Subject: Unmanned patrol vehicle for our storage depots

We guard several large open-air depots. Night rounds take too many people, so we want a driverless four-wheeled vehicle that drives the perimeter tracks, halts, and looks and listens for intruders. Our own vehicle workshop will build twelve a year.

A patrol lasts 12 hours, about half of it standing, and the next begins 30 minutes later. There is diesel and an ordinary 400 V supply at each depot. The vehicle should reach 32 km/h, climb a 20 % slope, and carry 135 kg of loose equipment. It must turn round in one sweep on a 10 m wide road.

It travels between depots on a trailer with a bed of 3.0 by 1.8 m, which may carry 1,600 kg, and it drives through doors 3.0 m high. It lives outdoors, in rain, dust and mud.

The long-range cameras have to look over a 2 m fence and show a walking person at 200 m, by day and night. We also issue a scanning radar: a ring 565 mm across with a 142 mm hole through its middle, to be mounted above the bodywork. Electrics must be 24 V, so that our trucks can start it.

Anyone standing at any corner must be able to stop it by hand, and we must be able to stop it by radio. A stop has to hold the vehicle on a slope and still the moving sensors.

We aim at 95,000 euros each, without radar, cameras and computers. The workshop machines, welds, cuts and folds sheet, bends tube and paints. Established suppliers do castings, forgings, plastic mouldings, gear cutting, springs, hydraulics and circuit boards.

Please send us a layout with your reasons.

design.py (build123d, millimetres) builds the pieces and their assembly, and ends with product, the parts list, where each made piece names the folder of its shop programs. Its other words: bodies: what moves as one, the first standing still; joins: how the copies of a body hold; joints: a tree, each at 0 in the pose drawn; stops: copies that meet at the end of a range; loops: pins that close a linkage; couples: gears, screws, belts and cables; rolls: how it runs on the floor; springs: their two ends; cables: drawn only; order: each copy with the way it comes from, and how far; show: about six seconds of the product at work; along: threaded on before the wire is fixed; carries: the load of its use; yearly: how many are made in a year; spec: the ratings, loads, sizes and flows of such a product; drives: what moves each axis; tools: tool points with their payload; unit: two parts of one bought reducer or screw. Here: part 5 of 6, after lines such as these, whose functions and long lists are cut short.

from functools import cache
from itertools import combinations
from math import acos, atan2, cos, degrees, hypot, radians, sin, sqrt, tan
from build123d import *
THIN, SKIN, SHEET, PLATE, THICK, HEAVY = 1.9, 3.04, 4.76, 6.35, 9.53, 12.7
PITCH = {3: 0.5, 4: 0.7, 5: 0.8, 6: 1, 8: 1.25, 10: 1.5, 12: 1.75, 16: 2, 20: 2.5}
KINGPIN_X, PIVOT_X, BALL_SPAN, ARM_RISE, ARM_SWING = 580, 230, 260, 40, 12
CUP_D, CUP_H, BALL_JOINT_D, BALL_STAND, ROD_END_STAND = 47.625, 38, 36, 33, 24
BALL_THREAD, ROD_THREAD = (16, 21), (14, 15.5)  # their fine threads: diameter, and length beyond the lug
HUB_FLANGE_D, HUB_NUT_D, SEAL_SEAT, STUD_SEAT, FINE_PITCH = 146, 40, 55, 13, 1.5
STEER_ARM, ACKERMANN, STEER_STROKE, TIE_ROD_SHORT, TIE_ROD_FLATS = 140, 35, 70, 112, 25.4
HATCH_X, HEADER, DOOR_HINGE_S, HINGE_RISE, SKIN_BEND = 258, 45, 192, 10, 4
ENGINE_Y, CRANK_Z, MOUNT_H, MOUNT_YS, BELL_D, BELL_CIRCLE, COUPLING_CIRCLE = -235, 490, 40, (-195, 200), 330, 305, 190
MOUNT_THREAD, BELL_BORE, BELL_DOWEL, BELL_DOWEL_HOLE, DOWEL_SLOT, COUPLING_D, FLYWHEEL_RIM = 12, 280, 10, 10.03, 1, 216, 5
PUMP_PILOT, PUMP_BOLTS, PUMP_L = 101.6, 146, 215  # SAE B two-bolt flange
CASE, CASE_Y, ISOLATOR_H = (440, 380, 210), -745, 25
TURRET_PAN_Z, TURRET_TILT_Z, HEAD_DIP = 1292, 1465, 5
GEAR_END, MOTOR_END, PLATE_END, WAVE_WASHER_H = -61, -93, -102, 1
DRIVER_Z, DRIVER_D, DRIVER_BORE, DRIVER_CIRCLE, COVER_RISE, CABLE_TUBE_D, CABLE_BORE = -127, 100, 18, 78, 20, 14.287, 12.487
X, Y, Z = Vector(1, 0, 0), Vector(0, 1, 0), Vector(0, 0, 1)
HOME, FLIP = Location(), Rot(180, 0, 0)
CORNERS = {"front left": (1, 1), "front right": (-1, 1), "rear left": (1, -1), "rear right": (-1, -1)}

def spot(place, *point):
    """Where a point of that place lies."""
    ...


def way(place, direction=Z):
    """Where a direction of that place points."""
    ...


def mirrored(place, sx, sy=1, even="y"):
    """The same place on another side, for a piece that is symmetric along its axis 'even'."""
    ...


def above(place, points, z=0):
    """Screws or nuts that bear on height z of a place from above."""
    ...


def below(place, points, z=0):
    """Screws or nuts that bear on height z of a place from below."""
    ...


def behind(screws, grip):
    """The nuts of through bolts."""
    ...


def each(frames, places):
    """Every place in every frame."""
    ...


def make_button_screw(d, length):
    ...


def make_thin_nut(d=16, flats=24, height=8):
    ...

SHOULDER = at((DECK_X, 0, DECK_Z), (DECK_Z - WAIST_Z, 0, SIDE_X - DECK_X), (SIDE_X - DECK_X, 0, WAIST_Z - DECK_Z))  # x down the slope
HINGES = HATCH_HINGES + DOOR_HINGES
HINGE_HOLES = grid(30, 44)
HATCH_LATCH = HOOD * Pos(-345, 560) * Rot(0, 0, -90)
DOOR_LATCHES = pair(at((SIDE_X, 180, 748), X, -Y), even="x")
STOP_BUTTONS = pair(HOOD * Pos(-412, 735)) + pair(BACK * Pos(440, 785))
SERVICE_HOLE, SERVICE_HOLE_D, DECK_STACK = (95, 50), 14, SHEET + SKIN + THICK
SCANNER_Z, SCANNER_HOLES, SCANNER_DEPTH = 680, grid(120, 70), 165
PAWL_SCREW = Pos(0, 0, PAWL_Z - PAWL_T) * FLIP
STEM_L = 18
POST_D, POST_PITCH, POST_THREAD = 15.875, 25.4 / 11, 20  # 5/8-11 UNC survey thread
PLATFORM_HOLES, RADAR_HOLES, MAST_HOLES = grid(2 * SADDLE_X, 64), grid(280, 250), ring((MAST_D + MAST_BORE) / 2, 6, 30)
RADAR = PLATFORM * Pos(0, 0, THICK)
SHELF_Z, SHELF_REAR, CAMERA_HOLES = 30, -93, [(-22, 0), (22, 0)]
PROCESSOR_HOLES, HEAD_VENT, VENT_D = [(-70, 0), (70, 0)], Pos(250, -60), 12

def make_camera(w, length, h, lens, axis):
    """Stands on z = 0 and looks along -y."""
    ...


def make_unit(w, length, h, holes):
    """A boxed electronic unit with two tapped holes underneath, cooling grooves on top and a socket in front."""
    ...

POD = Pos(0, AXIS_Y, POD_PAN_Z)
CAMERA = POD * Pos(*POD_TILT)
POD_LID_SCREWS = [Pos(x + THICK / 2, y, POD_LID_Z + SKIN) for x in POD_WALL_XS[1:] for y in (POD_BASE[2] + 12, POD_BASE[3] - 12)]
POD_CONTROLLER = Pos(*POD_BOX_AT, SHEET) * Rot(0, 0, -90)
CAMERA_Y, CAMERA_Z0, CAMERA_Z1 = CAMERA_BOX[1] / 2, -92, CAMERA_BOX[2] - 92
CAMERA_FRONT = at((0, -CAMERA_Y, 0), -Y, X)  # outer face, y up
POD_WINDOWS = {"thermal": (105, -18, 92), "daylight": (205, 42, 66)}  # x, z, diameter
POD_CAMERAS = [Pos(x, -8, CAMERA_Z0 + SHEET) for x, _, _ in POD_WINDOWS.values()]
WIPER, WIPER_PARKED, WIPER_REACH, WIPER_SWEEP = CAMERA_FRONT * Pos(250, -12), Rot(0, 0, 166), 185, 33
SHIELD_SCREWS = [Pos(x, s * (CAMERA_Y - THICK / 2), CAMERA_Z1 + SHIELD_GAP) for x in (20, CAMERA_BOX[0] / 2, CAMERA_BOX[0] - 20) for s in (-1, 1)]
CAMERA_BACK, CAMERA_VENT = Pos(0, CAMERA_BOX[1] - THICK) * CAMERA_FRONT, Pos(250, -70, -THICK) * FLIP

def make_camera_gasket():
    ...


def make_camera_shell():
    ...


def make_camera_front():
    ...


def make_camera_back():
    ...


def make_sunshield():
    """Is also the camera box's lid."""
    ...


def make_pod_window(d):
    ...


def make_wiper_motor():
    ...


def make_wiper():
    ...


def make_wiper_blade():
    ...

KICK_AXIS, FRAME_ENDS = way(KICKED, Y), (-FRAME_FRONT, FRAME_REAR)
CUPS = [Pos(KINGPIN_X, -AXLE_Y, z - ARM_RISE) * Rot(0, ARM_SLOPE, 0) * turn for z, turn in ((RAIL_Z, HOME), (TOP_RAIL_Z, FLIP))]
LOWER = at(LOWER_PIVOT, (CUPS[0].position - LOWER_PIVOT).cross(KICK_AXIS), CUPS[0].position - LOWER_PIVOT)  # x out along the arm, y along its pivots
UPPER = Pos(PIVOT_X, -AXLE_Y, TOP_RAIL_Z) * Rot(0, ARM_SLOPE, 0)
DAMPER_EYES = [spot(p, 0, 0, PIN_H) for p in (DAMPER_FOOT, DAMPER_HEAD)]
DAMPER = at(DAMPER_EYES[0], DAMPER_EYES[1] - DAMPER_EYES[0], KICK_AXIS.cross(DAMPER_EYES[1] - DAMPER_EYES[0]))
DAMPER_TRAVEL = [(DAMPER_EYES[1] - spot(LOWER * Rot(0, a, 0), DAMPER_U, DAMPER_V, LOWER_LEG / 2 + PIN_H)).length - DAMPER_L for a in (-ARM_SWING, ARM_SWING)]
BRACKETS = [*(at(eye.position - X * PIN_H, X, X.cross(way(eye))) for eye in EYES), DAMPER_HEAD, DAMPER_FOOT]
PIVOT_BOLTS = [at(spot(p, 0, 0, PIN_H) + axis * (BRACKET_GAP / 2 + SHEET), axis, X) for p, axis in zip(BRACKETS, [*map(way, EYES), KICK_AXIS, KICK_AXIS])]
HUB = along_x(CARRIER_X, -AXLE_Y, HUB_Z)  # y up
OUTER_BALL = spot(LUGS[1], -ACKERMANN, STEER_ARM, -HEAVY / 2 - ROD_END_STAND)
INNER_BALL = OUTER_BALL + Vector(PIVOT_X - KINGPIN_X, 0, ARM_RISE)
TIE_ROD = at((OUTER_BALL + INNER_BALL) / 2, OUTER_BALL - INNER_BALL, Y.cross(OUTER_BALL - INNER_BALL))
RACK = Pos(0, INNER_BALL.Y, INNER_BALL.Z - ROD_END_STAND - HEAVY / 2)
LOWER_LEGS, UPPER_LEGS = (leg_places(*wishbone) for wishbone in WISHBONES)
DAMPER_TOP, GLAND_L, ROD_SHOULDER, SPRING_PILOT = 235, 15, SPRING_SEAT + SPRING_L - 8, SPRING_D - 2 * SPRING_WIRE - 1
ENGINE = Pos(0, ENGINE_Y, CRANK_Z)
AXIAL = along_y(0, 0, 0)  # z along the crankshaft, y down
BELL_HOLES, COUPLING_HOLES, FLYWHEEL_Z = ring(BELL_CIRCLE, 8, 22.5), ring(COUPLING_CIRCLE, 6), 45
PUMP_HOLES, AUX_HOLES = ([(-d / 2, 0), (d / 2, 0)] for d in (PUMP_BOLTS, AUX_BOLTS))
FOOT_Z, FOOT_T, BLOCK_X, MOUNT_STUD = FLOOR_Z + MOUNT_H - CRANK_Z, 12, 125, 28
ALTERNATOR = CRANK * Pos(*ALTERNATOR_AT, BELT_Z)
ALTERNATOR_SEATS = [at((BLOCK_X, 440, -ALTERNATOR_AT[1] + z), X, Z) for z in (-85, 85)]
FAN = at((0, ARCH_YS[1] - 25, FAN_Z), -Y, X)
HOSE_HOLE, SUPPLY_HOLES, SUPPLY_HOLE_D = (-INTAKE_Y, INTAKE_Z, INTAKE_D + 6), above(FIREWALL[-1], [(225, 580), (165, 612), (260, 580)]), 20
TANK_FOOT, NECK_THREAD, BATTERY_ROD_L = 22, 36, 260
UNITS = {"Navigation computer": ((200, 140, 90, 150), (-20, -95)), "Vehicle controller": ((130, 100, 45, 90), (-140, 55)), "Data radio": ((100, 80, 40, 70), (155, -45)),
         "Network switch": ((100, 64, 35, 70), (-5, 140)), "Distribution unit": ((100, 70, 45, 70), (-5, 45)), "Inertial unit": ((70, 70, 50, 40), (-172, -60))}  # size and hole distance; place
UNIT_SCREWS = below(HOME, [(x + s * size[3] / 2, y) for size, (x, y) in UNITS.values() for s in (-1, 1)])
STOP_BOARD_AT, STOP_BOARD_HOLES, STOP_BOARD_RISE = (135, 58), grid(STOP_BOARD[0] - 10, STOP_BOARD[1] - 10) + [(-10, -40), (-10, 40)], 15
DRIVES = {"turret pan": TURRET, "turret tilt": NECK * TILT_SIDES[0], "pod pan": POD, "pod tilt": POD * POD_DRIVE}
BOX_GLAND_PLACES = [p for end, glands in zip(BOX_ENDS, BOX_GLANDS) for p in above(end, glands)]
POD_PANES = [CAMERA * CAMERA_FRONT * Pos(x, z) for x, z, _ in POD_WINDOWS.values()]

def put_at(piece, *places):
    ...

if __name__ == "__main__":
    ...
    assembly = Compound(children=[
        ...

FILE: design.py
        *put_at(make_button_screw(4, 12), *each([POD], POD_LID_SCREWS)),  # Pod lid screw
        POD * POD_CONTROLLER * make_unit(140, 110, 66, 90),  # Pod controller-1
        *put_at(make_button_screw(5, 12), *below(POD * POD_CONTROLLER, [(-45, 0), (45, 0)], -SHEET)),  # Pod controller screw
        CAMERA * make_camera_shell(),  # Camera shell-1
        CAMERA * CAMERA_FRONT * make_camera_front(),  # Camera front-1
        CAMERA * CAMERA_BACK * make_camera_back(),  # Camera back-1
        CAMERA * Pos(0, 0, CAMERA_Z1) * make_camera_gasket(),  # Camera gasket-1
        CAMERA * make_sunshield(),  # Sunshield-1
        *put_at(make_button_screw(4, 12), *each([CAMERA], SHIELD_SCREWS)),  # Sunshield screw
        POD_PANES[0] * make_pod_window(POD_WINDOWS["thermal"][2]),  # Pod thermal window-1
        POD_PANES[1] * make_pod_window(POD_WINDOWS["daylight"][2]),  # Pod daylight window-1
        CAMERA * POD_CAMERAS[0] * make_camera(96, 140, 116, 80, POD_WINDOWS["thermal"][1] - CAMERA_Z0 - SHEET),  # Pod thermal camera-1
        CAMERA * POD_CAMERAS[1] * make_camera(62, 140, 162, 54, POD_WINDOWS["daylight"][1] - CAMERA_Z0 - SHEET),  # Pod daylight camera-1
        *put_at(make_button_screw(5, 12), *each(each([CAMERA], POD_CAMERAS), below(HOME, CAMERA_HOLES, -SHEET))),  # Pod camera screw
        CAMERA * WIPER * make_wiper_motor(),  # Wiper motor-1
        CAMERA * WIPER * make_wiper(),  # Wiper-1
        CAMERA * WIPER * make_wiper_blade(),  # Wiper blade-1
        *put_at(make_thin_nut(), *behind([CAMERA * WIPER], THICK)),  # Wiper nut
    ])


# ---------------------------------------------------------------- Pieces

OLIVE, BLACK, ZINC, BARE, BRIGHT, CAST = "#66735c paint", "#1c1d1f paint", "zinc steel", "aluminium", "steel", "#3a3d40 paint"
S235, S355, C45, CRMO, AL_SHEET, AL_PLATE = "mild steel S235", "structural steel S355", "steel C45", "alloy steel 42CrMo4", "aluminium 5052-H32", "aluminium 6061-T6"


def made(material, finish, names, **more):
    return {name: {"folder": name.lower().replace(" ", "_"), "material": material, "finish": finish, **more} for name in names.split(", ")}


def standard(size, names, finish=ZINC):
    return {name: {"bought": size, "finish": finish} for name in names.split(", ")}


def unit(name, title, grams, finish, *threads, material="steel"):
    return {name: {"bought": title, "grams": grams, "finish": finish, "material": material, **({"threads": list(threads)} if threads else {})}}


def thread(male, d, start, end, pitch=None):
    return {"male": male, "d": d, "pitch": pitch or PITCH[d], "from": list(start), "to": list(end)}


def tapped(mouths, d, depth):
    return [thread(False, d, m.position, spot(m, 0, 0, -depth)) for m in mouths]


def axial(male, d, z0, z1, pitch=None):
    return thread(male, d, (0, 0, z0), (0, 0, z1), pitch)


def stud_thread(stand, d, out):
    return axial(True, d, stand + HEAVY - 1, stand + HEAVY + out, FINE_PITCH)


def fitting(name, title, grams, finish, material="PC"):
    return unit(name, title, grams, finish, axial(True, 16, 0, -STEM_L, 1.5), material=material)


def boxed(name, title, grams, holes, finish="black anodised aluminium"):
    return unit(name, title, grams, finish, *tapped(below(HOME, [(-holes / 2, 0), (holes / 2, 0)]), 5, 12), material="aluminium")


def camera(name, title, grams):
    return unit(name, title, grams, "black anodised aluminium", *tapped(below(HOME, CAMERA_HOLES), 5, 10), material="aluminium")


def grommet(name, hole, wall):
    return unit(name, f"open grommet for a hole of {hole} in {wall:.1f} sheet", hole / 6, "black rubber", material="rubber EPDM")


def standoff(name, length):
    return unit(name, f"hexagon spacer M3 x {length}, male and female", length / 5, "brass", axial(True, 3, 0, -6), axial(False, 3, length, length - 7), material="brass")


BUSH, BALL_JOINT = "bonded rubber suspension bush 12 x 30 x 60", "knurled press-in suspension ball joint, 28 ball, cone 20 at 1:10, stud M16 x 1.5"
ROD_END = "pair of tie rod ends, shanks M16 right-hand and left-hand, 26 ball, cone 18 at 1:10, stud M14 x 1.5"
WHEEL_MOTOR = "hydraulic piston wheel motor 115 cm3, 350 bar, case drain, involute splined bore 22 x 1.5 x 20 deg, with spring-applied brake 600 N m and speed pickup"
WHEEL, TAPER, DAMPER_UNIT = "steel wheel 15 x 7, 5 x 114.3, with mounted mud tyre 27 x 9.00 R15", "tapered roller bearing 32009", "coil-over damper, 40 bore, 62 stroke, with bump rubber, screwed top eye, and in each eye a sealed spherical bearing 20 on a tempered through sleeve 12 x 20 x 60"
CYLINDER = "double-ended hydraulic steering cylinder 50 x 25 x 140 with non-rotating rod, open-centre proportional valve 24 V and position sensor"
DIESEL, DRIVE_PUMP = "turbo diesel engine 1.5 l, 30 kW at 3000 rpm, with starter 24 V, fuel solenoid and 6PK pulley", "axial piston pump 46 cm3 SAE B, electric control 24 V, with charge pump and filter, reliefs 300 bar, bypass and brake valve"
GEAR_PUMP, GENERATOR, COOLER = "gear pump 4 cm3 SAE A with relief valve 50 bar", "alternator 28 V 100 A with 6PK pulley, on a slotted foot", "radiator and oil cooler, hung in rubber in their frame, with electric fan motor 24 V 250 W"
HINGE, HATCH_LOCK, DOOR_LOCK = "stainless torque hinge with a detent at 80 degrees that holds 20 N m", "quarter-turn latch with detents, stainless", "quarter-turn latch with detents, black"
SLIP_RING_UNIT = "capsule slip ring 22, four ways of 24 V 10 A, CAN and Ethernet, with flying leads"
WIPER_UNIT = "window wiper with its gear motor in the spindle, 24 V 3 W"
STOP, FILLER_UNIT = "emergency stop button 22 mm, 60 mushroom, latching, two break contacts, IP67", "flush fuel filler 38 with vented cap, for a hose of 32"
CROSS_ROLLER, REDUCER = "crossed roller bearing 50 x 80 x 13", "strain wave reducer, flat, size 25, 100:1, 47 N m"
MOTOR, BRAKE, RADAR_UNIT = "frameless brushless motor 76 x 16, 24 V 100 W, 0.6 N m", "power-off brake 24 V 8 W, 1 N m", "ring-shaped scanning radar with antenna motor, 24 V 60 W"

# Screws in tapped holes are set with threadlocker, and those that pass the wall of a sealed box with sealant
pieces = {
    **made(S355, BLACK, "Lower rail, Front kicked rail, Rear kicked rail, Front rail, Rear rail, Front post, Rear post, Frame post, Tie, Panel tie, Cross member, Sill, Bearer, Tower post, Front tower beam, "
           "Rear tower beam, Tower horn, Cage post, Rafter, Ridge, Cage beam, Lower leg, Mirrored lower leg, Leg strap, Lower brace, Upper leg, Upper brace, Arm eye, Arm cup, Carrier web, Lower lug, Steering lug, Toe lug, "
           "Mirrored steering lug, Mirrored toe lug, Guard foot, Tow eye"),
    **made(S235, BLACK, "Cage pad, Cage foot, Pivot bracket, Steering plate, Mast plate, Turret plate, Guard upright, Guard rail, Guard loop, Scanner bow, Scanner band, Scanner hood, "
           "Tow bar, Lamp bar, Bumper, Bumper rib, Front hoop, Rear hoop, Hoop foot, Hoop gusset, Hoop tie, Outrigger, Saddle, Mast saddle"),
    **made(S235, ZINC, "Pump plate, Battery clamp"),
    **made(C45, ZINC, "Hub housing, Tie rod, Manifold"),
    **made(CRMO, ZINC, "Hub shaft"),
    **made(CRMO, "nickel", "Output flange"),
    **made(CRMO, BRIGHT, "Clamp ring, Rotor shaft"),
    **made("stainless steel 304", "stainless steel", "Cable tube, Trunnion, Tail pipe"),
    **made("spring steel", "#1f4f8f paint", "Road spring"),
    **made(AL_SHEET, OLIVE, "Deck, Front left wing, Front right wing, Rear left wing, Rear right wing, Hatch ledge, Cover ledge, Left mast pad, Right mast pad, Hatch, Keeper, Rear cover, Left door, Right door, "
           "Side panel, Post foot, Pedestal flange, Pedestal wall, Pedestal side, Neck cover, Left head cheek, Right head cheek, Head front, Head rear, Camera shelf, Head floor, Head cover, Bezel, "
           "Pod tray, Arm cover, Arm cap, Drive box end, Pod fin, Pod shelf, Pod lid, Pod box end, Camera shell, Sunshield"),
    **made(AL_SHEET, "#4d5846 paint", "Hood grille"),
    **made(AL_SHEET, BLACK, "Bulkhead, Nose panel, Tail panel, Scanner bay, Rear grille, Side grille"),
    **made(S235, BLACK, "Belly plate, Payload tray, Left floor, Right floor, Fuel tank shell, Fuel tank top, Oil tank shell, Oil tank top, Tank end, Tank baffle, Tank neck, Tank nipple, Tank foot, "
           "Wide nipple, Drain boss, Service panel"),
    **made(AL_SHEET, BLACK, "Box tray, Box lid, Front liner, Rear liner"),
    **made(AL_PLATE, OLIVE, "Long post, Short post, Pedestal top, Neck floor, Neck cheek, Pod wall, Pod rib, Pod arm, Drive box, Pod box, Camera front, Camera back"),
    **made(AL_PLATE, BARE, "Mast, Mast cap, Seal cap, Gear housing, Motor housing, Bearing plate, Drive cover, Idler housing"),
    **made(AL_PLATE, BLACK, "Platform, Box front, Box rear"),
    **made("aluminium 6063-T6", "black anodised aluminium", "Heat sink"),
    **made("ASA", "#232528 plastic", "Front fender flange, Rear fender flange, Front left flare, Front right flare, Rear left flare, Rear right flare"),
    **made("rubber EPDM", "black rubber", "Door rest"),
    **made("foam", "black rubber", "Box gasket, Pod gasket, Camera gasket"),  # closed-cell EPDM foam
    **made("FR4", "green", "Driver board, Stop board"),
    **standard("ISO4017 M8x16", "Silencer bolt, Radiator bolt, Floor bolt"),
    **standard("ISO4017 M8x20", "Air cleaner bolt, Radar bolt"),
    **standard("ISO4017 M8x25", "Tank bolt"),
    **standard(f"ROD M8x{BATTERY_ROD_L}", "Battery rod"),
    **standard("ISO4017 M8x22", "Hoop bolt"),
    **standard("ISO4017 M10x20", "Cage bolt"),
    **standard("ISO4017 M10x30", "Pump plate bolt"),
    **standard("ISO4017 M12x30", "Drive pump bolt"),
    **standard("ISO4017 M12x80", "Guard bolt"),
    **standard("ISO7089 M12", "Pivot washer"),
    **standard("ISO4762 M3x6", "Stop board screw"),
    **standard("ISO4762 M3x8", "Drive cover screw"),
    **standard("ISO4762 M3x10", "Brake screw"),
    **standard("ISO4762 M3x12", "Spline screw"),
    **standard("ISO4762 M4x10", "Trunnion screw"),
    **standard("ISO4762 M4x16", "Flexspline screw"),  # class 10.9, tightened to 4.5 N m
    **standard("ISO4762 M4x50", "Housing screw"),
    **standard("ISO4762 M5x12", "Heat sink screw"),
    **standard("ISO4762 M6x16", "Output screw"),
    **standard("ISO4762 M6x20", "Neck screw, Mast screw"),
    **standard("ISO4762 M8x25", "Coupling screw"),
    **standard("ISO4762 M8x100", "Manifold screw"),
    **standard("ISO4762 M10x25", "Steering bolt"),
    **standard("ISO4762 M10x30", "Steering pump bolt, Alternator bolt"),
    **standard("ISO4762 M12x45", "Motor bolt"),
    **standard("ISO7380 M4x8", "Head cover screw", OLIVE),
    **standard("ISO7380 M4x10", "Neck cover screw, Bezel screw, Arm cover screw, Pod shelf screw", OLIVE),
    **standard("ISO7380 M4x12", "Sunshield screw", OLIVE),
    **standard("ISO7380 M4x12", "Box lid screw, Pod lid screw"),
    **standard("ISO7380 M5x10", "Cover screw", OLIVE),
    **standard("ISO7380 M5x12", "Fuse box screw, Unit screw, Turret camera screw, Pod controller screw, Pod camera screw"),
    **standard("ISO7380 M6x10", "Hinge screw"),
    **standard("ISO7380 M6x12", "Scanner screw"),
    **standard("ISO7380 M8x12", "Isolator screw"),
    **standard("ISO7380 M8x16", "Belly screw, Tray screw, Shell screw, Side panel screw"),
    **standard("ISO7380 M8x20", "Pedestal screw"),
    **standard("ISO10642 M3x12", "Seal cap screw"),
    **standard("ISO10642 M5x16", "Processor screw"),
    **standard("ISO10642 M5x20", "Idler screw"),
    **standard("ISO10642 M5x25", "Drive mount screw"),
    **standard("ISO10642 M6x20", "Mast cap screw"),
    **standard("ISO10642 M8x20", "Platform bolt"),
    **standard("ISO7040 M8", "Tank nut, Battery nut, Air cleaner nut"),
    **standard("ISO7040 M12", "Pivot nut, Guard nut, Mount nut"),
    **standard("ISO10511 M16x1.5", "Ball nut"),
    **standard("ISO4035 M16", "Jam nut"),
    **standard("ISO4035 M16x1.5", "Switch nut, Lamp nut, Socket nut, Junction nut, Illuminator nut, Outrigger nut, Platform nut, Wiper nut"),
    **standard("ISO2338 4x12", "Dowel", BRIGHT),
    **standard("ISO2338 10x24", "Pump plate dowel", BRIGHT),
    **standard(f"RIVET 4x{SKIN + THIN:g}", "Grille rivet", OLIVE),
    **standard("ISO7380 M6x16", "Fender screw", "blackened steel"),
    **standard("ISO7040 M6", "Fender nut"),
    **standard(f"RIVET 4x{PLATE + SKIN:g}", "Post rivet", OLIVE),
    **standard("BEARING 6804", "Rotor bearing outer ring, Rotor bearing inner ring", BRIGHT),  # internal clearance C3
    **standard("BEARING 6005", "Idler bearing outer ring, Idler bearing inner ring", BRIGHT),
    **unit("Pivot bolt", "hexagon bolt ISO 4014 M12 x 100, 10.9, with a plain shank of 70", 105, ZINC, axial(True, 12, -70, -100)),
    **unit("Bush shell", BUSH, 90, BRIGHT), **unit("Bush core", BUSH, 90, BRIGHT),
    **unit("Ball socket", BALL_JOINT, 220, BRIGHT), **unit("Ball stud", BALL_JOINT, 190, BRIGHT, stud_thread(BALL_STAND, *BALL_THREAD)),
    **unit("Rod end", ROD_END, 240, ZINC, thread(True, 16, (30, 0, 0), (84, 0, 0))), **unit("Rod end stud", ROD_END, 150, BRIGHT, stud_thread(ROD_END_STAND, *ROD_THREAD)),
    **unit("Rod end nut", "all-metal flange lock nut M14 x 1.5", 32, ZINC, axial(False, ROD_THREAD[0], 0, 14, FINE_PITCH)),
    **unit("Left-hand rod end", ROD_END, 240, ZINC, thread(True, 16, (30, 0, 0), (84, 0, 0))),
    **unit("Left-hand jam nut", "thin hexagon nut M16 left-hand", 18, ZINC, axial(False, 16, 0, 8)),
    **unit("Hub bearing cup", TAPER, 120, BRIGHT), **unit("Hub bearing cone", TAPER, 220, BRIGHT),
    **unit("Hub seal", "radial shaft seal 55 x 75 x 8 with dirt lip", 25, "black rubber", material="rubber NBR"),
    **unit("Hub nut", "self-locking bearing nut KM8, M40 x 1.5", 85, BRIGHT, axial(False, 40, 0, 9, 1.5)),
    **unit("Wheel stud", "knurled wheel stud M12 x 1.5", 45, ZINC, axial(True, 12, 0, 26, 1.5)),
    **unit("Wheel nut", "capped wheel nut M12 x 1.5", 40, "chrome", axial(False, 12, 0, 23, 1.5)),
    **unit("Wheel motor", WHEEL_MOTOR, 14000, CAST), **unit("Wheel motor rotor", WHEEL_MOTOR, 4000, BRIGHT),
    **unit("Rim", WHEEL, 11000, "#22262b paint"), **unit("Tyre", WHEEL, 15000, "#35322f rubber", material="rubber NR"),
    **unit("Damper body", DAMPER_UNIT, 2200, "#7a2a22 paint"), **unit("Damper rod", DAMPER_UNIT, 800, BRIGHT, axial(True, 16, ROD_SHOULDER, ROD_SHOULDER + 22)),
    **unit("Damper head", DAMPER_UNIT, 500, ZINC, axial(False, 16, ROD_SHOULDER, ROD_SHOULDER + 25)),
    **unit("Damper ball", DAMPER_UNIT, 180, BRIGHT),
    **unit("Steering cylinder", CYLINDER, 7500, CAST), **unit("Steering rod", CYLINDER, 1900, "chrome"),
    **unit("Engine mount", "captive engine mount 72 x 40 for 120 kg, with overload and rebound stop, two studs M12", 450, ZINC, axial(True, MOUNT_THREAD, 0, -20), axial(True, MOUNT_THREAD, MOUNT_H, MOUNT_H + MOUNT_STUD)),
    **unit("Engine", DIESEL, 112000, "#4a5a6a paint", *tapped(below(AXIAL, BELL_HOLES), 10, 24), *tapped(ALTERNATOR_SEATS, 10, 24), material="cast iron"),
    **unit("Crankshaft", DIESEL, 30000, BRIGHT, *tapped(below(HOME, COUPLING_HOLES, FLYWHEEL_Z), 8, 20)),
    **unit("Coupling", "flywheel flange coupling, 13-tooth SAE spline", 1500, "#c8641e plastic"),
    **unit("Drive pump", DRIVE_PUMP, 28000, CAST, *tapped(above(HOME, AUX_HOLES, PUMP_L), 10, 22), material="cast iron"), **unit("Drive pump shaft", DRIVE_PUMP, 5000, BRIGHT),
    **unit("Steering pump", GEAR_PUMP, 2600, CAST), **unit("Steering pump shaft", GEAR_PUMP, 400, BRIGHT),
    **unit("Alternator", GENERATOR, 5500, BARE, material="aluminium"), **unit("Alternator rotor", GENERATOR, 3500, BRIGHT),
    **unit("Belt", "V-ribbed belt 6PK860", 95, "black rubber", material="rubber CR"),
    **unit("Radiator", COOLER, 17000, BLACK, material="aluminium"), **unit("Fan", COOLER, 900, "black plastic", material="PA6-GF30"),
    **unit("Silencer", "diesel exhaust silencer 125 x 320, insulated double shell, with foot and heat shield", 6000, "stainless steel", material="stainless steel 304"),
    **unit("Air cleaner", "cyclone air cleaner 150 with bracket", 1800, "black plastic", material="PP"),
    **unit("Main fitting", "hydraulic hose fitting M24 x 1.5", 75, ZINC, axial(True, 24, 0, -12, 1.5)),
    **unit("Wheel fitting", "hydraulic hose fitting M20 x 1.5", 55, ZINC, axial(True, 20, 0, -12, 1.5)),

    **unit("Flow limiter", "in-line flow limiter 38 l/min both ways, 350 bar, M20 x 1.5", 190, ZINC, axial(True, 20, 0, -12, 1.5)),
    **unit("Screw plug", "screw plug M24 x 1.5 with seal", 55, ZINC, axial(True, 24, 0, -12, 1.5)),
    **unit("Oil filter", "tank filler with strainer and breather filter, M36 x 1.5", 300, "black plastic", axial(True, 36, 0, -16, 1.5)),
    **unit("Fuel sender", "fuel pick-up with return and level sender 24 V, M36 x 1.5, 350 long, barbs 8", 400, "stainless steel", axial(True, 36, 0, -16, 1.5)),
    **unit("Fuel filter", "diesel filter 10 um with water separator and primer, barbs 8", 750, "white paint", material="aluminium"),
    **unit("Engine oil filter", "remote oil filter head with spin-on filter", 850, "#1f4f8f paint", material="aluminium"),
    **unit("Battery fuse", "battery post clamp with a fuse of 250 A", 130, "red plastic", material="brass"),
    **unit("Battery", "sealed lead-acid battery 12 V 100 Ah, group 27", 30000, "dark grey plastic", material="PP"),
    **boxed("Fuse box", "fuse and relay box 24 V, 150 A main fuse, 125 A for the alternator and 12 ways", 1200, 110, "black plastic"),
    **fitting("Master switch", "battery master switch 24 V 250 A with alternator field disconnect", 350, "red plastic"),
    **unit("Isolator", "rubber bobbin isolator 36 x 25, stud and nut M8", 60, "black rubber", axial(True, 8, 0, -9), axial(False, 8, ISOLATOR_H, ISOLATOR_H - 12)),
    **unit("Lid spacer", "spacer 4.2 x 6 x 2", 0.25, "brass", material="brass"),
    **fitting("Box gland", "cable gland M16, IP68", 25, "nickel", "brass"), **fitting("Deck gland", "cable gland M16, IP68", 25, "nickel", "brass"),
    **boxed("Navigation computer", "rugged computer 24 V 80 W", 4000, 150), **boxed("Vehicle controller", "mobile hydraulics controller 24 V 10 W, CAN, with four output banks on supplies of their own", 900, 90),
    **boxed("Data radio", "data radio with radio stop contact, 24 V 20 W", 500, 70), **boxed("Network switch", "Ethernet switch 24 V 5 W with a fused 24 V feed on each port", 350, 70),
    **boxed("Distribution unit", "solid-state distribution unit 24 V 60 A, six protected ways, with isolated converter 400 W", 800, 70), **boxed("Inertial unit", "inertial unit with satellite receiver, 24 V 5 W", 500, 40),
    **standoff("Stop board standoff", STOP_BOARD_RISE), **standoff("Board standoff", PLATE_END - DRIVER_Z), **standoff("Cover standoff", COVER_RISE),
    **unit("Fixed leaf", HINGE, 90, "stainless steel", *tapped(below(HOME, HINGE_HOLES[:2]), 6, 8)), **unit("Moving leaf", HINGE, 80, "stainless steel", *tapped(below(HOME, HINGE_HOLES[2:]), 6, 8)),
    **unit("Hatch latch", HATCH_LOCK, 160, "stainless steel", axial(True, 22, 0, -18, 1.5)), **unit("Hatch handle", HATCH_LOCK, 80, "stainless steel", *tapped([PAWL_SCREW], 6, 14)),
    **unit("Door latch", DOOR_LOCK, 160, BLACK, axial(True, 22, 0, -18, 1.5)), **unit("Door handle", DOOR_LOCK, 80, BLACK, *tapped([PAWL_SCREW], 6, 14)),
    **unit("Hatch pawl", "straight latch cam, 8 square", 85, ZINC), **unit("Door pawl", "cranked latch cam, 8 square", 75, ZINC), **standard("ISO4017 M6x12", "Pawl screw"),
    **unit("Latch nut", "panel nut M22 x 1.5", 12, ZINC, axial(False, 22, 0, 6, 1.5)), **unit("Stop switch nut", "panel nut M22 x 1.5", 12, ZINC, axial(False, 22, 0, 6, 1.5)),
    **unit("Stop switch", STOP, 70, "chrome", axial(True, 22, 0, -16, 1.5)), **unit("Stop mushroom", STOP, 30, "#e0424a plastic", material="PC"),
    **fitting("Headlamp", "sealed headlamp 24 V 55 W", 600, "#dfe6ea plastic"), **fitting("Amber lamp", "amber signal lamp 24 V 5 W", 250, "#e87a10 plastic"),
    **fitting("Fog lamp", "fog lamp 24 V 35 W", 400, "#e8ecee plastic"), **fitting("Ranging sensor", "ultrasonic ranging sensor 24 V 2 W", 300, "black plastic"),
    **fitting("Tail lamp", "tail and brake lamp 24 V 5 W", 250, "#d8201c plastic"), **fitting("Speaker", "horn speaker 20 W", 900, "#4d5846 plastic"),
    **fitting("Front marker", "amber side marker 24 V 1 W", 70, "#f08a10 plastic"), **fitting("Rear marker", "red side marker 24 V 1 W", 70, "#c8301c plastic"),
    **fitting("Brake lamp", "high brake lamp 24 V 3 W", 150, "#d8201c plastic"), **fitting("Beacon", "flashing beacon 24 V 5 W", 150, "#e02838 plastic"),
    **fitting("Service socket", "slave start socket 24 V with cap", 400, "dark grey plastic"), **fitting("Microphone", "outdoor microphone", 150, "black plastic"),
    **fitting("Tag reader", "radio tag reader 24 V 3 W with two aerials", 600, "dark grey plastic"), **fitting("Front whip", "whip antenna 2.4 GHz", 200, "white plastic"),
    **fitting("Junction box", "sealed junction box with four service sockets", 800, OLIVE, "aluminium"), **fitting("Illuminator", "infrared illuminator 24 V 6 W", 150, "#202a24 plastic"),
    **unit("Wiper motor", WIPER_UNIT, 50, "stainless steel", axial(True, 16, 0, -THICK - 10, 1.5)), **unit("Wiper", WIPER_UNIT, 60, "stainless steel"),
    **unit("Wiper blade", WIPER_UNIT, 2, "black rubber", material="rubber EPDM"),
    **grommet("Hose grommet", HOSE_HOLE[2], SHEET), **grommet("Supply grommet", SUPPLY_HOLE_D, SHEET), **grommet("Liner grommet", 20, SKIN), **grommet("Head grommet", 20, SHEET),
    **grommet("Aerial grommet", 9, PLATE + SKIN), **grommet("Deck grommet", SERVICE_HOLE_D, DECK_STACK),
    **unit("Laser scanner", "outdoor laser scanner 180 degrees, 24 V 20 W", 4500, "#2a2c2e paint", *tapped(below(HOME, SCANNER_HOLES), 6, 12), material="aluminium"),
    **unit("Fuel filler", FILLER_UNIT, 450, BLACK, axial(True, 50, 0, -20, 1.5), material="aluminium"), **unit("Filler cap", FILLER_UNIT, 150, "#8a938a paint", material="aluminium"),
    **unit("Filler nut", "panel nut M50 x 1.5", 40, ZINC, axial(False, 50, 0, 6, 1.5)),
    **unit("Satellite antenna", "satellite antenna with 5/8-11 socket", 450, "white plastic", axial(False, POST_D, -16, 0, POST_PITCH), material="ASA"),
    **unit("Rear whip", "whip antenna 900 MHz with 5/8-11 socket", 350, "white plastic", axial(False, POST_D, -16, 0, POST_PITCH), material="ASA"),
    **unit("Output bearing outer ring", CROSS_ROLLER, 130, BRIGHT), **unit("Output bearing inner ring", CROSS_ROLLER, 150, BRIGHT),
    **unit("Drive seal", "radial shaft seal 68 x 80 x 7", 15, "black rubber", material="rubber NBR"),
    **unit("Flexspline", REDUCER, 55, BRIGHT), **unit("Circular spline", REDUCER, 130, BRIGHT), **unit("Wave generator", REDUCER, 75, BRIGHT),
    **unit("Stator", MOTOR, 290, "copper"), **unit("Magnet rotor", MOTOR, 100, "nickel"),
    **unit("Wave washer", "wave spring washer 26.5 x 31.5 for a bearing 6804, 2.5 high when free, 50 N at 1", 1, "blackened steel"),
    **unit("Slip ring", SLIP_RING_UNIT, 35, "black plastic", material="PBT-GF30"), **unit("Slip ring rotor", SLIP_RING_UNIT, 15, "brass", material="brass"),
    **unit("Brake coil", BRAKE, 150, ZINC), **unit("Brake disc", BRAKE, 30, "blackened steel"),
    **unit("Motor encoder ring", "reflective optical code disc 19 x 40 with index, on an aluminium hub", 10, "chrome", material="aluminium"), **unit("Output encoder ring", "absolute magnetic encoder ring, 9/16 inch bore x 29", 10, "blackened steel"),
    **unit("Drive socket", "keyed panel socket M12 on an M10 x 1 shank, 24 V and CAN", 12, "nickel", axial(True, 10, 0, -5, 1), material="brass"),
    **unit("Head window", "coated window 130 x 76 x 3", 90, "#2c3c40 glass", material="glass"), **unit("Head thermal window", "germanium window 130 x 76 x 3, hard carbon coated", 158, "#2c3c40 glass", material="glass"),
    **unit("Head seal", "self-adhesive closed-cell EPDM foam tape 6.35 x 3", 3, "black rubber", material="foam"),
    **unit("Vent plug", "membrane vent plug M12 x 1.5, IP68", 3, "black plastic", axial(True, VENT_D, 0, -6, 1.5), material="PA6"),
    **unit("Pod thermal window", "germanium window 92 x 4", 140, "#8a9098 glass", material="glass"), **unit("Pod daylight window", "coated window 66 x 4", 35, "#dfe6ee glass", material="glass"),
    **camera("Turret daylight camera", "daylight camera 24 V 6 W", 700), **camera("Turret thermal camera", "thermal camera 24 V 8 W", 800),
    **camera("Pod thermal camera", "thermal camera with 100 mm lens, 24 V 12 W", 2200), **camera("Pod daylight camera", "zoom camera with range finder, 24 V 10 W", 1500),
    **boxed("Video processor", "video processor 24 V 40 W", 1500, 140), **boxed("Pod controller", "pod controller and video server 24 V 15 W", 1100, 90),
    **unit("Radar base", RADAR_UNIT, 11000, "#b9b8ae paint", *tapped(below(HOME, RADAR_HOLES), 8, 16), material="aluminium"),
    **unit("Radar antenna", RADAR_UNIT, 4500, BARE, material="aluminium"), **unit("Radome", RADAR_UNIT, 4000, "white plastic", material="ASA"),
}


# ---------------------------------------------------------------- Bodies and joins

def kit(names, group=0):
    """'2 Bolt, Plate' gives Bolt-1, Bolt-2, Plate-1; group 1 gives Bolt-3, Bolt-4, Plate-2."""
    counted = [name.split(" ", 1) if name[0].isdigit() else (1, name) for name in names.split(", ")]
    return [f"{name}-{group * int(count) + k + 1}" for count, name in counted for k in range(int(count))]


def one(name, k=0):
    return f"{name}-{k + 1}"


def xyz(v):
    return [round(c, 9) + 0.0 for c in Vector(v)]


def flip(v, sx, sy=1):
    """A point or direction of the front left corner, on another corner."""
    v = Vector(v)
    return Vector(v.X * sx, v.Y * sy, v.Z)


def joined(how, first, *others):
    return [[first, other, how] for other in others]


def matched(how, firsts, seconds):
    return [[a, b, how] for a, b in zip(firsts, seconds)]


MAIN_LEGS = ["Lower leg-1", *kit("2 Mirrored lower leg"), "Lower leg-2"]
STEERING_LUGS, TOE_LUG_COPIES = ["Steering lug-1", *kit("2 Mirrored steering lug"), "Steering lug-2"], kit("Toe lug, Mirrored toe lug")


def corner_bodies(corner, k):
    eyes, shells, cups, sockets = (kit(name, k) for name in ("4 Arm eye", "4 Bush shell", "2 Arm cup", "2 Ball socket"))
    foot = [kit(name, k)[5] for name in ("6 Pivot bracket", "6 Pivot bolt", "6 Pivot washer", "6 Pivot nut")]
    return {f"{corner} lower arm": [MAIN_LEGS[k], *kit("Leg strap, Lower brace", k), one("Damper ball", 2 * k), *eyes[:2], *shells[:2], cups[0], sockets[0], *foot],
            f"{corner} upper arm": [*kit("Upper leg, Upper brace", k), *eyes[2:], *shells[2:], cups[1], sockets[1]],
            f"{corner} carrier": [*kit("Carrier web, Lower lug, 2 Ball stud, 2 Ball nut, Hub housing, 2 Hub bearing cup, Hub seal, Wheel motor, 4 Motor bolt", k),
                                  STEERING_LUGS[k], *kit("Rod end stud, Rod end nut", 2 * k)],
            f"{corner} wheel": kit("Hub shaft, 2 Hub bearing cone, Hub nut, 5 Wheel stud, Wheel motor rotor, Rim, Tyre, 5 Wheel nut", k),
            f"{corner} tie rod": kit("Tie rod, Rod end, Left-hand rod end, Jam nut, Left-hand jam nut", k),
            f"{corner} damper": kit("Damper body", k),
            f"{corner} damper rod": kit("Damper rod, Damper head", k)}


DRIVE_CASE = ("Gear housing, Output bearing outer ring, Seal cap, Drive seal, 3 Seal cap screw, Circular spline, 6 Spline screw, Motor housing, Stator, 2 Rotor bearing outer ring, Bearing plate, Wave washer, "
              "3 Housing screw, Brake coil, 3 Brake screw, 3 Board standoff, Driver board, 3 Cover standoff, Drive cover, Drive socket, 3 Drive cover screw, 6 Drive mount screw")
DRIVE_OUTPUT = "Output flange, Output bearing inner ring, Dowel, Cable tube, Clamp ring, Flexspline, 9 Flexspline screw, Output encoder ring"
DRIVE_ROTOR = "Rotor shaft, Magnet rotor, 2 Rotor bearing inner ring, Wave generator, Brake disc, Motor encoder ring"


def leaf_set(*hinges):
    return [name for k in hinges for name in (one("Moving leaf", k), *kit("4 Hinge screw", k)[2:])]


bodies = {
    "chassis": ["Lower rail-1"],
    **{name: copies for k, corner in enumerate(CORNERS) for name, copies in corner_bodies(corner, k).items()},
    "steering rod": ["Steering rod-1", *kit("Rod end stud, Rod end nut", 1), *kit("Rod end stud, Rod end nut", 3)],
    "crankshaft": kit("Crankshaft, Coupling, 6 Coupling screw, Drive pump shaft, Steering pump shaft"),
    "alternator rotor": ["Alternator rotor-1"], "fan": ["Fan-1"], "radar antenna": ["Radar antenna-1"],
    "hatch": [*kit("Hatch, Keeper, Hood grille, 4 Grille rivet"), *leaf_set(0, 1)], "hatch pawl": kit("Hatch handle, Hatch pawl, Pawl screw"),
    "left door": ["Left door-1", "Door latch-1", "Latch nut-2", *leaf_set(2, 3)], "left door pawl": ["Door handle-1", "Door pawl-1", "Pawl screw-2"],
    "right door": ["Right door-1", "Door latch-2", "Latch nut-3", *leaf_set(4, 5)], "right door pawl": ["Door handle-2", "Door pawl-2", "Pawl screw-3"],
    **{f"stop button {k + 1}": [one("Stop mushroom", k)] for k in range(len(STOP_BUTTONS))},
    "neck": [*kit(DRIVE_OUTPUT, 0), *kit(DRIVE_CASE, 1), *kit("Slip ring rotor, Neck floor, 6 Neck screw, 2 Neck cheek, 2 Neck cover, 8 Neck cover screw, Idler housing, 6 Idler screw, Idler bearing outer ring")],
    "head": [*kit(DRIVE_OUTPUT, 1), *kit("6 Output screw, Idler bearing inner ring, Trunnion, 3 Trunnion screw, Left head cheek, Right head cheek, Head front, Head rear, Camera shelf, 2 Head grommet, Head cover, 6 Head cover screw, "
                                         "Head floor, 2 Head seal, Vent plug, Bezel, 6 Bezel screw, Head window, Head thermal window, 4 Illuminator, 4 Illuminator nut, Turret daylight camera, Turret thermal camera, 4 Turret camera screw, Video processor, "
                                         "2 Processor screw, Heat sink, 4 Heat sink screw")],
    "pod": [*kit(DRIVE_OUTPUT, 2), *kit(DRIVE_CASE, 3), *kit("6 Output screw, Slip ring rotor", 1), *kit("4 Lid spacer", 3),
            *kit("Pod tray, 2 Pod wall, Pod rib, Pod arm, Arm cover, Arm cap, Drive box, Drive box end, Pod fin, 6 Arm cover screw, Pod shelf, 2 Pod shelf screw, Pod lid, Pod box, Pod box end, "
                 "Pod gasket, 4 Pod lid screw, Pod controller, 2 Pod controller screw")],
    "camera": [*kit(DRIVE_OUTPUT, 3), *kit("6 Output screw", 2), *kit("6 Lid spacer, Vent plug", 1),
               *kit("Camera shell, Camera front, Camera back, Camera gasket, Sunshield, 6 Sunshield screw, "
                    "Pod thermal window, Pod daylight window, Pod thermal camera, Pod daylight camera, 4 Pod camera screw, Wiper motor, Wiper nut")],
    "wiper": kit("Wiper, Wiper blade"),
    **{f"{drive} rotor": kit(DRIVE_ROTOR, k) for k, drive in enumerate(DRIVES)},
}


def frame_welds(side, end):
    """The welds of one quarter of the frame, the cage and the shell."""
    q, k = 2 * side + end, side + 2 * end
    brackets, rail, beam = kit("6 Pivot bracket", k), one(("Front rail", "Rear rail")[end], side), one(("Front tower beam", "Rear tower beam")[end])
    wing = one(f"{('Front', 'Rear')[end]} {('left', 'right')[side]} wing")
    kicked, post = (one(f"{('Front', 'Rear')[end]} {name}", side) for name in ("kicked rail", "post"))
    return [*joined("weld", one("Lower rail", side), kicked, one("Frame post", q), one("Tie", 1 + end), one("Cross member", end)),
            *joined("weld", kicked, post, one("Tie", 3 * end), *brackets[:2]),
            *joined("weld", rail, post, one("Frame post", q), one("Tower post", q), one("Panel tie", end), *brackets[2:4]),
            *joined("weld", beam, one("Tower post", q), one("Tower horn", k)), *joined("weld", one("Tower horn", k), brackets[4]),
            *joined("weld", one("Cross member", end), one("Sill", side), one("Bearer", side), one("Cage pad", q)),
            *joined("weld", one("Frame post", q), TOE_LUG_COPIES[side] if end else "Steering plate-1"),
            *joined("weld", one("Cage post", q), one("Cage foot", q), one("Rafter", q)),
            *joined("weld", one("Ridge", end), one("Rafter", q), one("Cage beam", 2 * side)),
            *joined("weld", one("Rafter", q), one("Cage beam", 2 * side + 1)),
            *joined("glue", one("Rafter", q), one("Door rest", q)),
            *joined("weld", wing, "Deck-1", one("Bulkhead", q), one(("Nose panel", "Tail panel")[end]), one(("Hatch ledge", "Cover ledge")[end], side)),
            *joined("weld", one(("Front liner", "Rear liner")[end], side), wing, one("Bulkhead", q)),
            *joined("glue", one(f"{('Front', 'Rear')[end]} fender flange", side), one(f"{('Front', 'Rear')[end]} {('left', 'right')[side]} flare"))]


def side_welds(side):
    return [*joined("weld", one("Cage beam", 2 * side), "Turret plate-1"), *joined("weld", one("Cage beam", 2 * side + 1), one("Mast plate", side)),
            *joined("weld", one("Guard upright", side), one("Guard foot", side), one("Guard loop", side), *kit("Guard rail, 3 Scanner bow, Tow bar")),
            *joined("weld", "Guard rail-1", one("Guard loop", side), *kit("4 Lamp bar", side)), *joined("weld", one("Tow eye", side), "Tow bar-1", one("Guard foot", side)),
            *(weld for hoop in kit("Front hoop, Rear hoop") for weld in joined("weld", hoop, *kit("Hoop foot, Hoop tie, Outrigger, Saddle, Mast saddle", side))),
            *joined("weld", one("Hoop foot", side), one("Hoop gusset", side)), *joined("weld", one("Post foot", side), one(("Long post", "Short post")[side])),
            *joined("weld", one(("Fuel tank shell", "Oil tank shell")[side]), one(("Fuel tank top", "Oil tank top")[side]), *kit("2 Tank end, Drain boss", side), *kit("4 Tank foot", side)[side::2]),
            *joined("weld", one(("Fuel tank top", "Oil tank top")[side]), *kit("2 Tank end, Tank neck, Wide nipple", side), *kit("4 Tank foot", side)[1 - side::2]),
            *joined("weld", one(("Head front", "Head rear")[side]), *kit("Left head cheek, Right head cheek"))]


def corner_joins(k):
    eyes, cups = kit("4 Arm eye", k), kit("2 Arm cup", k)
    return [*joined("weld", MAIN_LEGS[k], eyes[0], cups[0], *kit("Leg strap, Lower brace", k), one("Pivot bracket", 6 * k + 5)), *joined("weld", one("Lower brace", k), eyes[1]),
            *joined("weld", one("Upper leg", k), eyes[2], cups[1], one("Upper brace", k)), *joined("weld", one("Upper brace", k), eyes[3]),
            *joined("weld", one("Carrier web", k), one("Lower lug", k), STEERING_LUGS[k]),
            *matched("press", eyes + cups, kit("4 Bush shell, 2 Ball socket", k)),
            *joined("press", one("Hub housing", k), *kit("2 Hub bearing cup, Hub seal", k)), *joined("press", one("Hub shaft", k), *kit("2 Hub bearing cone, 5 Wheel stud", k))]


def drive_joins(k):
    return [*joined("press", one("Output flange", k), *kit("Dowel, Output bearing inner ring", k)), *joined("glue", one("Cable tube", k), *kit("Output flange, Output encoder ring", k)),
            *joined("press", one("Seal cap", k), one("Drive seal", k)), *joined("glue", one("Motor housing", k), one("Stator", k)),
            *joined("glue", one("Motor housing", k), one("Rotor bearing outer ring", 2 * k)),  # with retaining compound
            *joined("press", one("Rotor shaft", k), *kit("2 Rotor bearing inner ring", k)),
            *joined("glue", one("Rotor shaft", k), *kit("Magnet rotor, Wave generator, Brake disc, Motor encoder ring", k))]  # with retaining compound


joins = [
    *(join for side in (0, 1) for join in (*frame_welds(side, 0), *frame_welds(side, 1), *side_welds(side))),
    *(join for k in range(4) for join in (*corner_joins(k), *drive_joins(k))),
    *matched("glue", ["Cable tube-1", "Cable tube-3"], kit("2 Slip ring rotor")),  # with silicone
    *joined("weld", "Deck-1", *kit("Left mast pad, Right mast pad")), *joined("weld", "Tail panel-1", "Scanner bay-1"), *joined("weld", "Hatch-1", "Keeper-1"),
    *joined("weld", "Scanner bow-3", "Scanner band-1", "Scanner hood-1"), *joined("weld", "Scanner bow-2", "Scanner band-1"), *joined("weld", "Bumper-1", *kit("4 Bumper rib")),
    *(join for k, name in enumerate(("Hood grille", "Rear grille", "Side grille")) for join in joined("stake", one(name), *kit("4 Grille rivet", k))),
    *(join for k, wing in enumerate(kit("Rear left wing, Rear right wing")) for join in joined("stake", wing, *kit("2 Post rivet", k))),
    *joined("press", "Engine-1", *kit("2 Pump plate dowel")), *joined("clamp", "Battery-2", "Battery fuse-1"),
    *joined("weld", "Silencer-1", "Tail pipe-1"), *joined("weld", "Fuel tank shell-1", "Tank baffle-1"), *joined("weld", "Oil tank top-1", "Tank nipple-1"), *joined("weld", "Box tray-1", *kit("Box front, Box rear")),
    *joined("weld", "Pedestal wall-1", *kit("Pedestal flange, Pedestal side, Pedestal top")), *joined("weld", "Pedestal side-1", *kit("Pedestal flange, Pedestal top")),
    *joined("weld", "Neck floor-1", *kit("2 Neck cheek")), *joined("weld", "Camera shelf-1", *kit("Head front, Left head cheek, Right head cheek")),
    *joined("press", "Idler housing-1", "Idler bearing outer ring-1"), *joined("glue", "Head front-1", *kit("Head window, Head thermal window, Head seal")),
    *joined("weld", "Head floor-1", *kit("Camera shelf, Head rear, Left head cheek, Right head cheek")), *joined("glue", "Head rear-1", "Head seal-2"),
    *joined("weld", "Pod tray-1", *kit("2 Pod wall, Pod rib, Pod arm")), *joined("weld", "Arm cover-1", *kit("Arm cap, Drive box")), *joined("weld", "Drive box-1", *kit("Drive box end, Pod fin")),
    *joined("weld", "Pod box-1", *kit("Pod lid, Pod box end")), *joined("weld", "Camera shell-1", *kit("Camera front, Camera back")),
    *joined("glue", "Camera front-1", *kit("Pod thermal window, Pod daylight window")),
]


# ---------------------------------------------------------------- Joints and drives

def joint(name, kind, on, origin, axis, travel=None, moves=None, **more):
    return {"name": name, "type": kind, "on": on, "moves": moves or name, "at": xyz(origin), "axis": xyz(axis), **({"range": list(travel)} if travel else {}), **more}


def corner_joints(corner, sx, sy):
    here = lambda v: flip(v, sx, sy)
    swing = here(KICK_AXIS) * (-sx * sy)
    return [joint(f"{corner} lower arm", "hinge", "chassis", here(LOWER.position), swing, (-ARM_SWING, ARM_SWING)),
            joint(f"{corner} upper arm", "hinge", "chassis", here(UPPER.position), Y * -sx),
            joint(f"{corner} carrier", "ball", f"{corner} lower arm", here(CUPS[0].position), Z),
            joint(f"{corner} wheel", "hinge", f"{corner} carrier", here(HUB.position), X),
            joint(f"{corner} tie rod", "ball", "steering rod" if sy > 0 else "chassis", here(INNER_BALL), here(way(TIE_ROD))),
            joint(f"{corner} damper", "hinge", f"{corner} lower arm", here(DAMPER_EYES[0]), swing),
            joint(f"{corner} damper rod", "slide", f"{corner} damper", here(DAMPER_EYES[0]), here(way(DAMPER)), DAMPER_TRAVEL)]


def corner_loops(corner, sx, sy):
    return [{"between": [f"{corner} upper arm", f"{corner} carrier"], "type": "ball", "at": xyz(flip(CUPS[1].position, sx, sy)), "axis": xyz(Z)},
            {"between": [f"{corner} tie rod", f"{corner} carrier"], "type": "ball", "at": xyz(flip(OUTER_BALL, sx, sy)), "axis": xyz(Z)},
            {"between": [f"{corner} damper rod", "chassis"], "at": xyz(flip(DAMPER_EYES[1], sx, sy)), "axis": xyz(flip(KICK_AXIS, sx, sy))}]


def flap_joints(name, hinge, latch, pawl_on, cup, pawl):
    pin = HINGES[hinge] * Pos(0, 0, HINGE_RISE)
    return [joint(name, "hinge", "chassis", pin.position, way(pin, X), (0, FLAP_OPENS), after={f"{name} pawl": 90}, holds_by=kit("Fixed leaf, Moving leaf", hinge)),
            joint(f"{name} pawl", "hinge", pawl_on, latch.position, way(latch), (0, 90), holds_by=[cup, pawl])]


PAN, TURRET_TILT, CAMERA_TILT, FLAP_OPENS, BUTTON_STROKE, PAYLOAD = 170, 25, 30, 80, 6, 135
AXES = {"turret pan": ("chassis", "neck", (-PAN, PAN), 60), "turret tilt": ("neck", "head", (-TURRET_TILT - HEAD_DIP, TURRET_TILT - HEAD_DIP), 40),
        "pod pan": ("chassis", "pod", (-PAN, PAN), 60), "pod tilt": ("pod", "camera", (-CAMERA_TILT, CAMERA_TILT), 40)}  # on, moves, range, degrees a second

joints = [
    joint("steering", "slide", "chassis", RACK.position, X, (-STEER_STROKE, STEER_STROKE), "steering rod"),
    *(j for corner, sides in CORNERS.items() for j in corner_joints(corner, *sides)),
    *(joint(name, "hinge", on, DRIVES[name].position, way(DRIVES[name]), travel, moves) for name, (on, moves, travel, _) in AXES.items()),
    *(joint(f"{name} rotor", "hinge", AXES[name][0], place.position, way(place)) for name, place in DRIVES.items()),
    joint("wiper", "hinge", "camera", spot(CAMERA * WIPER), -Y, (0, WIPER_SWEEP)),
    joint("radar antenna", "hinge", "chassis", RADAR.position, Z), joint("crankshaft", "hinge", "chassis", ENGINE.position, Y),
    joint("alternator rotor", "hinge", "chassis", ALTERNATOR.position, Y), joint("fan", "hinge", "chassis", FAN.position, Y),
    *flap_joints("hatch", 0, HATCH_LATCH, "chassis", "Hatch latch-1", "Hatch handle-1"),
    *flap_joints("left door", 2, DOOR_LATCHES[0], "left door", "Door latch-1", "Door handle-1"), *flap_joints("right door", 4, DOOR_LATCHES[1], "right door", "Door latch-2", "Door handle-2"),
    *(joint(f"stop button {k + 1}", "slide", "chassis", p.position, -way(p), (0, BUTTON_STROKE), holds_by=kit("Stop switch, Stop mushroom", k)) for k, p in enumerate(STOP_BUTTONS)),
]

drives = [
    # 115 cm3 at 90 % give 410 N m at 250 bar, and 490 at the pump's reliefs. The pump control allows 1560 degrees a second, which takes 120 of its 125 l/min and gives 32 km/h on tyres that roll 4 % small.
    *({"joint": f"{corner} wheel", "by": kit("Wheel motor, Wheel motor rotor", k), "rated": 410, "peak": 490, "speed": 1560, "brake": True} for k, corner in enumerate(CORNERS)),
    # The relief valve's 50 bar on 14.7 cm2 gives 7.4 kN.
    {"joint": "steering", "by": kit("Steering cylinder, Steering rod"), "rated": 6000, "peak": 7400, "speed": 100},
    # 0.6 N m through 100:1 at 70 % gives 42 N m.
    *({"joint": name, "by": kit("Stator, Magnet rotor", k), "rated": 40, "peak": 100, "speed": AXES[name][3], "brake": True} for k, name in enumerate(DRIVES)),
    {"joint": "radar antenna", "by": kit("Radar base, Radar antenna"), "rated": 1, "peak": 2, "speed": 360},
    {"joint": "wiper", "by": kit("Wiper motor, Wiper"), "rated": 0.3, "peak": 0.6, "speed": 60},
    {"joint": "crankshaft", "by": kit("Engine, Crankshaft"), "rated": 95, "peak": 115, "speed": 18000},
    {"joint": "fan", "by": kit("Radiator, Fan"), "rated": 0.8, "peak": 1.6, "speed": 14400},
]


# ---------------------------------------------------------------- Order of assembly

def put(copies, direction=None, travel=60):
    """One step. Copies are given as for kit, or as a list."""
    step = {"put": kit(copies) if isinstance(copies, str) else list(copies)}
    return [step if direction is None else {**step, "from": xyz(Vector(direction).normalized()), "travel": travel}]


def steer(copies, *moves):
    """One step along several moves, from the place outward."""
    return [{**put(copies)[0], "path": [xyz(move) for move in moves]}]


def fit(name, places, travel=40, first=0, direction=Z):
    """Copies that come each along its own axis: one step for each direction."""
    steps = {}
    for k, place in enumerate(places):
        steps.setdefault(tuple(xyz(way(place, direction))), []).append(one(name, first + k))
    return [step for heading, copies in steps.items() for step in put(copies, heading, travel)]


def sides(name, direction, travel=60, count=1):
    """The left copies from a direction, and the right ones from its mirror image."""
    return [step for side, sx in enumerate((1, -1)) for step in put(kit(f"{count} {name}", side), flip(direction, sx), travel)]


def group(name, *steps):
    return [{"group": name, "steps": [step for part in steps for step in part]}]


def built(name, direction, travel, *steps):
    """A group, built aside and then put in."""
    return group(name, *steps) + put([f"@{name}"], direction, travel)


def weld_frame():
    brackets = [fit("Pivot bracket", [mirrored(p, *signs) for p in BRACKETS[:5]], 60, 6 * k) for k, signs in enumerate(CORNERS.values())]
    return [*put("Lower rail"), *put("Front kicked rail, Rear kicked rail", Z), *put("4 Tie", -X), *put(["Lower rail-2"], -X), *put(kit("Front kicked rail, Rear kicked rail", 1), -X), *put("2 Cross member", Z),
            *put("2 Sill, 2 Bearer", Z, 80), *put("2 Front post, 2 Rear post, 4 Frame post", Z), *put("Steering plate", -Y), *put(TOE_LUG_COPIES, Y), *put("2 Front rail, 2 Rear rail", Z), *put("2 Panel tie", Z, 80),
            *put("4 Tower post", Z), *put("Front tower beam, Rear tower beam, 4 Cage pad", Z), *put("4 Tower horn", Z),
            *(step for steps in brackets for step in steps)]


def build_corner(corner, k):
    sx, sy = CORNERS[corner]
    here, out = lambda v: flip(v, sx, sy), X * sx
    bolts = [mirrored(p, sx, sy) for p in PIVOT_BOLTS]
    pins = lambda i, j: fit("Pivot bolt", bolts[i:j], 105, 6 * k + i) + [step for name in ("Pivot washer", "Pivot nut") for step in fit(name, behind(bolts[i:j], 0), 32, 6 * k + i)]
    upper_pins = fit("Pivot bolt", bolts[2:4], 105, 6 * k + 2) + [step for name in ("Pivot washer", "Pivot nut") for i in (2, 3) for step in steer([one(name, 6 * k + i)], way(bolts[i]) * -32, Z * 100, out * 400)]
    along, axis = here(way(TIE_ROD)), here(way(DAMPER))

    def wishbone(level, n, place, legs):
        bushes = [put(kit("Bush shell, Bush core", 4 * k + 2 * n + i), here(way(place, Y) * s), 70) for i, s in enumerate((-1, 1))]
        return [put([one("Upper leg", k) if n else MAIN_LEGS[k]]), put(kit(f"{level} brace", k), here(way(legs[0], X))), put(kit("2 Arm eye", 2 * k + n), here(-way(place, X))), put(kit("Arm cup", 2 * k + n), here(way(legs[0]))),
                *([] if n else [put([one("Pivot bracket", 6 * k + 5)], here(way(place))), put(kit("Leg strap", k), here(-way(place)))]), *bushes, put(kit("Ball socket, Ball stud", 2 * k + n), here(-way(CUPS[n])), 100)]

    return [
        *built(f"{corner} lower arm", out, 120, *wishbone("Lower", 0, LOWER, LOWER_LEGS)), *pins(0, 2),
        *group(f"{corner} tie rod", put(kit("Tie rod", k)), put(kit("Jam nut", k), along), put([one("Rod end", k), one("Rod end stud", 2 * k)], along),
               put(kit("Left-hand jam nut", k), -along), put([one("Left-hand rod end", k), one("Rod end stud", 2 * k + 1)], -along)),
        *steer([f"@{corner} tie rod"], Z * (HEAVY + ROD_THREAD[1] + 0.2), out * 400), *put([one("Rod end nut", 2 * k + 1)], -Z, 30),
        *built(f"{corner} carrier", Z, 120, put(kit("Carrier web", k)), put(kit("Lower lug", k), -Z), put([STEERING_LUGS[k]], Z)), *put(kit("Ball nut, Rod end nut", 2 * k), Z, 30),
        *built(f"{corner} upper arm", Z, 120, *wishbone("Upper", 1, UPPER, UPPER_LEGS)), *upper_pins, *put([one("Ball nut", 2 * k + 1)], -Z, 30),
        *steer(kit("Wheel motor, Wheel motor rotor", k), -out * 7, here(-Y * 300)),
        *group(f"{corner} hub shaft", put(kit("Hub shaft", k)), put(kit("5 Wheel stud", k), -out, 60)),
        # No press force passes the rollers: a tube through the empty inner cup backs the outer cone while the shaft goes in; the inner cone follows, with the shaft standing on its wheel pilot.
        *built(f"{corner} hub", out, 120, put(kit("Hub housing", k)), put(kit("Hub bearing cup", 2 * k), -out), put(kit("Hub bearing cup, Hub bearing cone", 2 * k + 1), out),
               put(kit("Hub seal", k), out), put([f"@{corner} hub shaft"], out, 150), put(kit("Hub bearing cone", 2 * k), -out, 110), put(kit("Hub nut", k), -out, 80)),
        *steer(kit("4 Motor bolt", k), -out * 230, Z * 58, here(Y * 300)),
        *built(f"{corner} strut", out, 300, put([*kit("Damper body, Damper rod", k), one("Damper ball", 2 * k)]), put(kit("Road spring", k), axis, 350), put([one("Damper head", k), one("Damper ball", 2 * k + 1)], axis)), *pins(4, 5), *pins(5, 6)]


def build_power_pack():
    return [*put("4 Engine mount", Z),
            *built("power pack", Z, 700, put("Engine, Crankshaft"), put("Coupling", -Y, 80), put("6 Coupling screw", -Y, 80), put("2 Pump plate dowel", -Y), put("Pump plate", -Y), put("8 Pump plate bolt", -Y),
                   put("Drive pump, Drive pump shaft", -Y, 100), put("2 Drive pump bolt", -Y, 35), put("Steering pump, Steering pump shaft", -Y), put("2 Steering pump bolt", -Y),
                   put("Alternator, Alternator rotor", X), put("2 Alternator bolt", X), put("Belt", Y)),
            *steer(kit("2 Mount nut"), Z * 30, X * 300), *steer(kit("2 Mount nut", 1), Z * 30, -X * 300), *put("Payload tray", Z, 300), *put("4 Tray screw", Z, 300), *put("Radiator, Fan", Z, 700), *put("2 Radiator bolt", Z),
            *group("exhaust", put("Silencer"), put("Tail pipe", X)), *put(["@exhaust"], Z, 600), *put("2 Silencer bolt", Z, 20)]


def build_tank(side, name):
    ends, out = kit("2 Tank end", side), -X if side else X
    return built(f"{name} tank", Z, 600, put(f"{name} tank shell"), put(ends + ([] if side else ["Tank baffle-1"]), Z, 400), put(f"{name} tank top", Z), put(kit("Tank neck", side), Z),
                 put(["Wide nipple-2", "Tank nipple-1"], X) if side else put("Wide nipple", Z) + put("Fuel sender", Z, 380), put(kit("Drain boss", side), out), put(kit("Screw plug", side), out), put(kit("4 Tank foot", side), -Z))


def build_bays():
    return [*put("Left floor, Right floor", Z, 600), *put("12 Floor bolt", Z), *build_tank(0, "Fuel"), *build_tank(1, "Oil"), *put("Oil filter", Z), *put("2 Battery", Z, 600), *put("2 Battery clamp, 8 Tank bolt", Z, 400),
            *put("4 Battery rod", Z, 300), *put("8 Tank nut, 4 Battery nut", -Z), *put(kit("4 Battery nut", 1), Z), *put("Hose grommet, 3 Supply grommet", -X, 20), *put("Air cleaner, Fuse box, Master switch", -X, 500), *put("2 Air cleaner bolt", -X),
            *put("Battery fuse", Z, 30), *put(kit("7 Supply grommet")[3:], X, 20), *put("Fuel filter, Engine oil filter, Service panel", X), *put(kit("4 Floor bolt", 3) + kit("10 Cover screw")[6:], X),
            *put("2 Fuse box screw, 2 Air cleaner nut, Switch nut", X, 25), *put("4 Isolator", Z),
            *built("electronics box", Z, 400, put("Box tray"), put("Box front, Box rear", Z, 250), put(", ".join(UNITS) + ", 6 Stop board standoff", Z, 250),
                   put(f"{len(UNIT_SCREWS)} Unit screw", -Z), put("Stop board", Z, 250), put("6 Stop board screw", Z, 250), fit("Box gland", BOX_GLAND_PLACES)),
            *put("4 Isolator screw", Z, 250), *put("Box gasket", Z), *put("6 Lid spacer", Z), *put("Box lid", Z), *put("6 Box lid screw", Z),
            *built("cage", Z, 900, put("4 Cage foot"), put("4 Cage post", Z), put("4 Rafter", Z), put("2 Ridge", Z, 80), put("4 Cage beam", Z, 100), put("Turret plate", Z),
                   sides("Mast plate", way(SHOULDER)), sides("Door rest", way(SHOULDER), count=2)),
            *(step for k in range(4) for step in steer(kit("2 Cage bolt", k), Z * 40, Y * (100 if k % 2 else -100), X * (300 if k < 2 else -300)))]
